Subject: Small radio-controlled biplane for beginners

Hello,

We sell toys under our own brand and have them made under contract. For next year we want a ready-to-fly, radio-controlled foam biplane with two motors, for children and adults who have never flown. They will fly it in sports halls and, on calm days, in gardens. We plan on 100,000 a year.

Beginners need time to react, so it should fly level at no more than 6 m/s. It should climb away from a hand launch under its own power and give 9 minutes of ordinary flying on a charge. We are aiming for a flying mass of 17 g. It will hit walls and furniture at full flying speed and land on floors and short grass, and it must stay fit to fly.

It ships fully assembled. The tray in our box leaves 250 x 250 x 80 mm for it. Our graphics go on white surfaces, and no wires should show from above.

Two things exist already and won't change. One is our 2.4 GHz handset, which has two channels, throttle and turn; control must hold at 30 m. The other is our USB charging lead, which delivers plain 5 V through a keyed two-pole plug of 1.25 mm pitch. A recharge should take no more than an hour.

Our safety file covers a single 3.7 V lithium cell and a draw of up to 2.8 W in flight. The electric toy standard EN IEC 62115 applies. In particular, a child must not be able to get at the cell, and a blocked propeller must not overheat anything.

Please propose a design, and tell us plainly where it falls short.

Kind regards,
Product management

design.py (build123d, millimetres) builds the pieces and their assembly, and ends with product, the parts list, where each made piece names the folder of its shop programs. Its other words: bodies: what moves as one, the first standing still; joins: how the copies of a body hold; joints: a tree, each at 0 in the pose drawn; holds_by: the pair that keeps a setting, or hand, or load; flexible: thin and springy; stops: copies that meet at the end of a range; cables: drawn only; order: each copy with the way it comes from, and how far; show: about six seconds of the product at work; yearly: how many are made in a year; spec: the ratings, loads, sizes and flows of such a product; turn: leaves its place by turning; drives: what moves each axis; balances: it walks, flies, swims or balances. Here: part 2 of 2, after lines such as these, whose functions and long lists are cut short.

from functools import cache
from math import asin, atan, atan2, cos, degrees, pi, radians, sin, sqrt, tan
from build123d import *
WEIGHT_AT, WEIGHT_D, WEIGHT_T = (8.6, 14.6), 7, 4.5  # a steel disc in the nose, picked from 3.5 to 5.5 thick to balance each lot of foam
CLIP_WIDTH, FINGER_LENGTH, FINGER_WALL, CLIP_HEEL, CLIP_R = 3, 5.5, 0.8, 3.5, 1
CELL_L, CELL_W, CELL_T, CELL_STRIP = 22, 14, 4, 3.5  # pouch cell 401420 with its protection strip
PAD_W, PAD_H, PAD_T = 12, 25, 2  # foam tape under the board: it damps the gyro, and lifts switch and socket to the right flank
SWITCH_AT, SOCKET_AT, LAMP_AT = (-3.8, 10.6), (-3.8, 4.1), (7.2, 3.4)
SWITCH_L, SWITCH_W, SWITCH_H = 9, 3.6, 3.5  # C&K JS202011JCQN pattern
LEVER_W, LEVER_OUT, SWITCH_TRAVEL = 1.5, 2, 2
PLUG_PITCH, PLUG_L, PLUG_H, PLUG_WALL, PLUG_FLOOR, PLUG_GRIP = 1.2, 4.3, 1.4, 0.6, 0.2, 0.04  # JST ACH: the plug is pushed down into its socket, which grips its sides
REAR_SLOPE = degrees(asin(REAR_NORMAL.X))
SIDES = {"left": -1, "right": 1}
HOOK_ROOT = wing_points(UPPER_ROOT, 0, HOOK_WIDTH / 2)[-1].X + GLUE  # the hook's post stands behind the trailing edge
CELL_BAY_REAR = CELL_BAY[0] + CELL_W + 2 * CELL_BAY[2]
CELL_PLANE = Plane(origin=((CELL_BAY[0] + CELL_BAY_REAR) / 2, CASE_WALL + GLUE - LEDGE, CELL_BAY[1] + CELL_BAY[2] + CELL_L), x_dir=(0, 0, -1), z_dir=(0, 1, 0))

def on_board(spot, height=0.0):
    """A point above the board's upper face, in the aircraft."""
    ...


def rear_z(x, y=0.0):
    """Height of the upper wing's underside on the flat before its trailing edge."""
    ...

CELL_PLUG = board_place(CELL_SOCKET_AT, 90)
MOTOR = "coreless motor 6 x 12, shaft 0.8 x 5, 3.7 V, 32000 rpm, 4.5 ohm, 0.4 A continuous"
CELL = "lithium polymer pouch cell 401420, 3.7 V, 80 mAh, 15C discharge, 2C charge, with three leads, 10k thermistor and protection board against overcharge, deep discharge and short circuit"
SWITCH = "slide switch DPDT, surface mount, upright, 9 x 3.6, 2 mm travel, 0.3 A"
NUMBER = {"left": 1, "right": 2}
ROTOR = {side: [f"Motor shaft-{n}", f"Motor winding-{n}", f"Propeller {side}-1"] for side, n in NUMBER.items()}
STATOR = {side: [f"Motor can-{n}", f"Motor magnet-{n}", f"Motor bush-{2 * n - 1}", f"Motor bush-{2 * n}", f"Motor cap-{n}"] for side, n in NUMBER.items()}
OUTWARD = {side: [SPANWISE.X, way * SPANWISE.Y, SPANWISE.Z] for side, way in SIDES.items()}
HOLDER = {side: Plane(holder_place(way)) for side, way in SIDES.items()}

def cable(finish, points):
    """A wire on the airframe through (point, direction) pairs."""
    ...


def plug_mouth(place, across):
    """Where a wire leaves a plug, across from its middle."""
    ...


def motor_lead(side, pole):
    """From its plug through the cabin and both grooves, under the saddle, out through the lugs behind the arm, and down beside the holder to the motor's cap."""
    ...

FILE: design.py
def cell_lead(pole):
    """From the protection strip up the cell's face and through the groove to its plug, whose pin 1 is the lowest."""
    mouth = plug_mouth(CELL_PLUG, pole - 1)
    x = CELL_PLANE.origin.X + (1 - pole) * PLUG_PITCH
    over = CELL_PLANE.origin.Y + CELL_T + 0.4  # between the cell and the lid of its case
    return [((x, over - 0.7, CELL_PLANE.origin.Z - CELL_L + 1), (0, 0.6, 1)), ((x, over, mouth.Z - 4), (0, 0, 1)), ((x + 4, over, mouth.Z), (1, 0, 0)),
            ((CELL_BAY_REAR, over - 0.3, mouth.Z), (1, -0.3, 0)), (mouth, (1, 0, 0))]


FOAM = {"material": "foam", "finish": "white foam"}

product = {
    "name": "Mini Glider twin-motor RC foam biplane",
    "yearly": 100000,
    "pieces": {
        "Fuselage": {"folder": "fuselage", **FOAM},
        "Side cover left": {"folder": "side_cover_left", **FOAM},
        "Side cover right": {"folder": "side_cover_right", **FOAM},
        "Fin cover": {"folder": "fin_cover", **FOAM},
        "Upper wing left": {"folder": "upper_wing_left", **FOAM},
        "Upper wing right": {"folder": "upper_wing_right", **FOAM},
        "Lower wing left": {"folder": "lower_wing_left", **FOAM},
        "Lower wing right": {"folder": "lower_wing_right", **FOAM},
        "Tailplane": {"folder": "tailplane", **FOAM},
        "Saddle": {"folder": "saddle", "material": "PA6", "finish": "black plastic"},
        "Wing peg": {"folder": "wing_peg", "material": "ABS", "finish": "black plastic"},
        "Cell tray": {"folder": "cell_tray", "material": "ABS", "finish": "black plastic"},
        "Cell lid": {"folder": "cell_lid", "material": "ABS", "finish": "black plastic"},
        "Motor holder": {"folder": "motor_holder", "material": "PA6", "finish": "black plastic", "flexible": True},  # cradle and finger spring; the jaw is stiff
        "Propeller left": {"folder": "propeller_left", "material": "PP", "finish": "black plastic"},
        "Propeller right": {"folder": "propeller_right", "material": "PP", "finish": "black plastic"},
        "Receiver board": {"folder": "receiver_board", "material": "FR4", "finish": "green plastic"},
        "Motor can": {"bought": MOTOR, "material": "steel, nickel plated", "finish": "nickel", "grams": 0.6},
        "Motor magnet": {"bought": MOTOR, "material": "neodymium magnet", "finish": "nickel", "grams": 0.46},
        "Motor bush": {"bought": MOTOR, "material": "sintered bronze", "finish": "bronze", "grams": 0.008},
        "Motor cap": {"bought": MOTOR, "material": "PA6 with metal brushes", "finish": "black plastic", "grams": 0.035},
        "Motor shaft": {"bought": MOTOR, "material": "stainless steel", "finish": "steel", "grams": 0.06},
        "Motor winding": {"bought": MOTOR, "material": "copper", "finish": "copper", "grams": 0.2},
        "Cell": {"bought": CELL, "material": "foil pouch, lithium polymer", "finish": "silver foil", "grams": 1.9},
        "Cell strip": {"bought": CELL, "material": "circuit board under polyimide tape", "finish": "yellow tape", "grams": 0.25},
        "Board pad": {"bought": f"double-sided foam tape {PAD_W} x {PAD_H} x {PAD_T}", "material": "foam", "finish": "white foam", "grams": 0.09},
        "Switch body": {"bought": SWITCH, "material": "PA6 in a steel frame", "finish": "zinc steel", "grams": 0.25},
        "Switch lever": {"bought": SWITCH, "material": "PA6", "finish": "black plastic", "grams": 0.01},
        "Charging socket": {"bought": "keyed socket, 2 poles, 1.25 mm pitch, 1 A, PicoBlade 53398-0271", "material": "PA6 with brass pins", "finish": "white plastic", "grams": 0.09},
        "Cell socket": {"bought": "keyed socket, 3 poles, 1.2 mm pitch, 2 A, JST BM03B-ACHSS", "material": "PA6 with brass pins", "finish": "white plastic", "grams": 0.03},
        "Cell plug": {"bought": "keyed crimp plug, 3 poles, 1.2 mm pitch, 2 A, JST ACHR-03V-S", "material": "PA6 with brass contacts", "finish": "white plastic", "grams": 0.03},
        "Motor socket": {"bought": "keyed socket, 2 poles, 1.2 mm pitch, 2 A, JST BM02B-ACHSS", "material": "PA6 with brass pins", "finish": "white plastic", "grams": 0.025},
        "Motor plug": {"bought": "keyed crimp plug, 2 poles, 1.2 mm pitch, 2 A, JST ACHR-02V-S", "material": "PA6 with brass contacts", "finish": "white plastic", "grams": 0.02},
        "Aerial": {"bought": "aerial wire, 0.5 over its sleeve, 31 long", "material": "copper wire in pvc", "finish": "grey plastic", "grams": 0.02, "flexible": True},
        "Nose weight": {"bought": f"steel disc {WEIGHT_D} x {WEIGHT_T}, zinc plated", "material": "mild steel S235", "finish": "zinc steel"},
    },
    "bodies": {"airframe": ["Fuselage-1"], "left rotor": ROTOR["left"], "right rotor": ROTOR["right"], "lever": ["Switch lever-1"]},
    "joins": [
        # polypropylene hot melt on the foam; it stays open while a piece is slid home. The covers are bonded all round, and only a knife opens them
        *[[copy, "Fuselage-1", "glue"] for copy in ("Side cover left-1", "Side cover right-1", "Fin cover-1", "Fin cover-2", "Tailplane-1", "Lower wing left-1", "Lower wing right-1", "Saddle-1", "Nose weight-1")],
        *[[f"{wing} wing left-1", f"{wing} wing right-1", "glue"] for wing in ("Upper", "Lower")],
        *[[f"Lower wing {side}-1", f"Side cover {side}-1", "glue"] for side in SIDES],
        *[[f"Upper wing {side}-1", copy, "glue"] for side, n in NUMBER.items() for copy in ("Saddle-1", f"Motor holder-{n}")],
        # double-sided tape
        ["Cell-1", "Cell tray-1", "glue"], ["Cell tray-1", "Side cover left-1", "glue"], ["Board pad-1", "Side cover left-1", "glue"], ["Receiver board-1", "Board pad-1", "glue"],
        # cyanoacrylate between the mouldings
        ["Cell lid-1", "Cell tray-1", "glue"],
        *[[f"Wing peg-{n}", "Saddle-1", "glue"] for n in (1, 2)],
        *[[f"Motor holder-{n}", "Saddle-1", "glue"] for n in NUMBER.values()],
        *[[f"Motor can-{n}", f"Motor holder-{n}", "snap"] for n in NUMBER.values()],
        *[[f"Propeller {side}-1", f"Motor shaft-{n}", "press"] for side, n in NUMBER.items()],
        *[[copy, "Receiver board-1", "solder"] for copy in ("Switch body-1", "Charging socket-1", "Cell socket-1", "Motor socket-1", "Motor socket-2", "Aerial-1")],
        ["Cell plug-1", "Cell socket-1", "press"], *[[f"Motor plug-{n}", f"Motor socket-{n}", "press"] for n in NUMBER.values()],
    ],
    "joints": [
        # the propellers turn opposite ways; a positive turn of either blows to the tail
        *[{"name": f"{side} propeller", "type": "hinge", "on": "airframe", "moves": f"{side} rotor", "at": list(HOLDER[side].origin), "axis": list(HOLDER[side].x_dir * way)} for side, way in SIDES.items()],
        # off as drawn, on at the end of its travel
        {"name": "power switch", "type": "slide", "on": "airframe", "moves": "lever", "at": list(on_board(SWITCH_AT, SWITCH_H)), "axis": [-1, 0, 0], "range": [0, SWITCH_TRAVEL],
         "holds_by": ["Switch lever-1", "Switch body-1"]},
    ],
    "stops": [{"joint": "power switch", "at": end, "between": ["Switch lever-1", "Switch body-1"]} for end in (0, SWITCH_TRAVEL)],
    # direct drive, 1.06 mN m/A. At rest on full power each turns 18,800 rpm on 0.36 A (stall 0.82 A) and 0.35 mN m, and pushes 7.4 g; in level flight 2.1 g on 0.17 A.
    # The winding sheds 0.5 W in a climb and 0.2 W in level flight, through a can that lies bare below, and stays under 65 C
    "drives": [{"joint": f"{side} propeller", "by": [f"Motor can-{n}", f"Motor shaft-{n}"], "rated": 0.00038, "peak": 0.00084, "speed": 114000, "brake": False} for side, n in NUMBER.items()],
    # it balances 74 behind the nose, at 27% of the wings' mean chord and about 6 ahead of the neutral point.
    # Worked out, not flown: it glides at 3.8 m/s on a lift coefficient of 0.8, flies level at 4.8 m/s and climbs at least 0.7 m/s on full power
    "balances": True,
    # VBUS: 5 V, 0.12 A, from the charging lead through the charging socket J1 to the charger U5 and its green lamp; the 2C cell is full in about 45 minutes.
    # BAT: 3.7 V, 0.75 A on full power and, as the controller holds the draw below 2.8 W, no more with both propellers blocked, from the cell by its red and black leads to pins 1 and 2 of BT1 (2 A); its yellow lead takes the thermistor to pin 3 and U5
    # VM: BAT behind Q3 (4 A), which the power switch turns on; the switch is the stop, and cuts both drives
    # left motor: Q1 (5.7 A), J3 (2 A), white and black leads; right motor: Q2, J4, red and blue leads; 0.82 A at most in 32 AWG wire, read across the shunt R12
    # +3V0: 25 mA, from VM through U4 to radio, controller, gyro and red lamp, all on the board. There are no brakes or encoders
    "cables": [
        cable("white plastic", motor_lead("left", 0)), cable("black plastic", motor_lead("left", 1)),
        cable("red plastic", motor_lead("right", 0)), cable("blue plastic", motor_lead("right", 1)),
        cable("red plastic", cell_lead(0)), cable("black plastic", cell_lead(1)), cable("yellow plastic", cell_lead(2)),
    ],
    "order": [
        {"put": ["Fuselage-1"]},
        {"put": ["Side cover left-1", "Fin cover-1"], "from": [0, -1, 0], "travel": 10},
        {"put": ["Nose weight-1", "Board pad-1", "Fin cover-2"], "from": [0, 1, 0], "travel": 15},
        {"group": "cased cell", "steps": [
            {"put": ["Cell tray-1"]},
            {"put": ["Cell-1", "Cell strip-1"], "from": [0, 1, 0], "travel": 10},
            {"put": ["Cell lid-1"], "from": [0, 1, 0], "travel": 10}]},
        {"put": ["@cased cell"], "from": [0, 1, 0], "travel": 15},
        {"group": "receiver", "steps": [
            {"put": ["Receiver board-1"]},
            {"put": ["Switch body-1", "Switch lever-1"], "from": [0, 1, 0], "travel": 10},
            {"put": ["Charging socket-1", "Cell socket-1", "Motor socket-1", "Motor socket-2", "Aerial-1"], "from": [0, 1, 0], "travel": 10}]},
        {"put": ["@receiver"], "from": [0, 1, 0], "travel": 15},
        {"put": ["Saddle-1"], "from": [0, 0, 1], "travel": 20},
        *[step for side, n in NUMBER.items() for step in (
            {"group": f"{side} drive", "steps": [
                {"put": STATOR[side] + ROTOR[side][:2]},
                {"put": [f"Motor holder-{n}"], "from": list(HOLDER[side].z_dir), "travel": 12},
                {"put": [f"Propeller {side}-1"], "from": list(HOLDER[side].x_dir), "travel": 10}]},
            {"put": [f"@{side} drive"], "from": list(HOLDER[side].y_dir * SIDES[side]), "travel": 20})],
        {"put": ["Cell plug-1", "Motor plug-1", "Motor plug-2"], "from": [0, 1, 0], "travel": 10},
        {"put": ["Side cover right-1"], "from": [0, 1, 0], "travel": 10},
        *[{"put": [f"Lower wing {side}-1"], "from": OUTWARD[side], "travel": 10} for side in SIDES],
        {"put": ["Tailplane-1"], "from": [0, 0, -1], "travel": 20},
        # the upper wing is tucked under hook and fingers with its nose up, and swung down on the saddle
        {"group": "upper wing", "steps": [{"put": ["Upper wing left-1"]}, {"put": ["Upper wing right-1"], "from": [0, 1, 0], "travel": 10}]},
        {"put": ["@upper wing"], "turn": {"at": [HOOK_ROOT, 0, rear_z(HOOK_ROOT)], "axis": [0, 1, 0], "angle": 2},
         "path": [[-(FINGER_LENGTH + 1) * cos(radians(REAR_SLOPE)), 0, (FINGER_LENGTH + 1) * sin(radians(REAR_SLOPE))], [0, 0, 25]]},
        {"put": ["Wing peg-1", "Wing peg-2"], "from": [0, 0, 1], "travel": 15},
    ],
    "show": [
        {"move": {"power switch": SWITCH_TRAVEL}, "seconds": 0.5},
        {"light": True, "seconds": 0.3},
        {"move": {"left propeller": 1800, "right propeller": 1800}, "seconds": 1.8, "steady": True},
        {"move": {"left propeller": 3240, "right propeller": 2160}, "seconds": 1.3, "steady": True},
        {"move": {"left propeller": 3600, "right propeller": 3600}, "seconds": 1.3, "steady": True},
        {"move": {"left propeller": 3960, "right propeller": 3960}, "seconds": 1},
    ],
    "spec": {"size": [220, 220, 70], "grams": 17, "volts": 3.7, "watts": 2.8, "run_hours": 0.15},
}
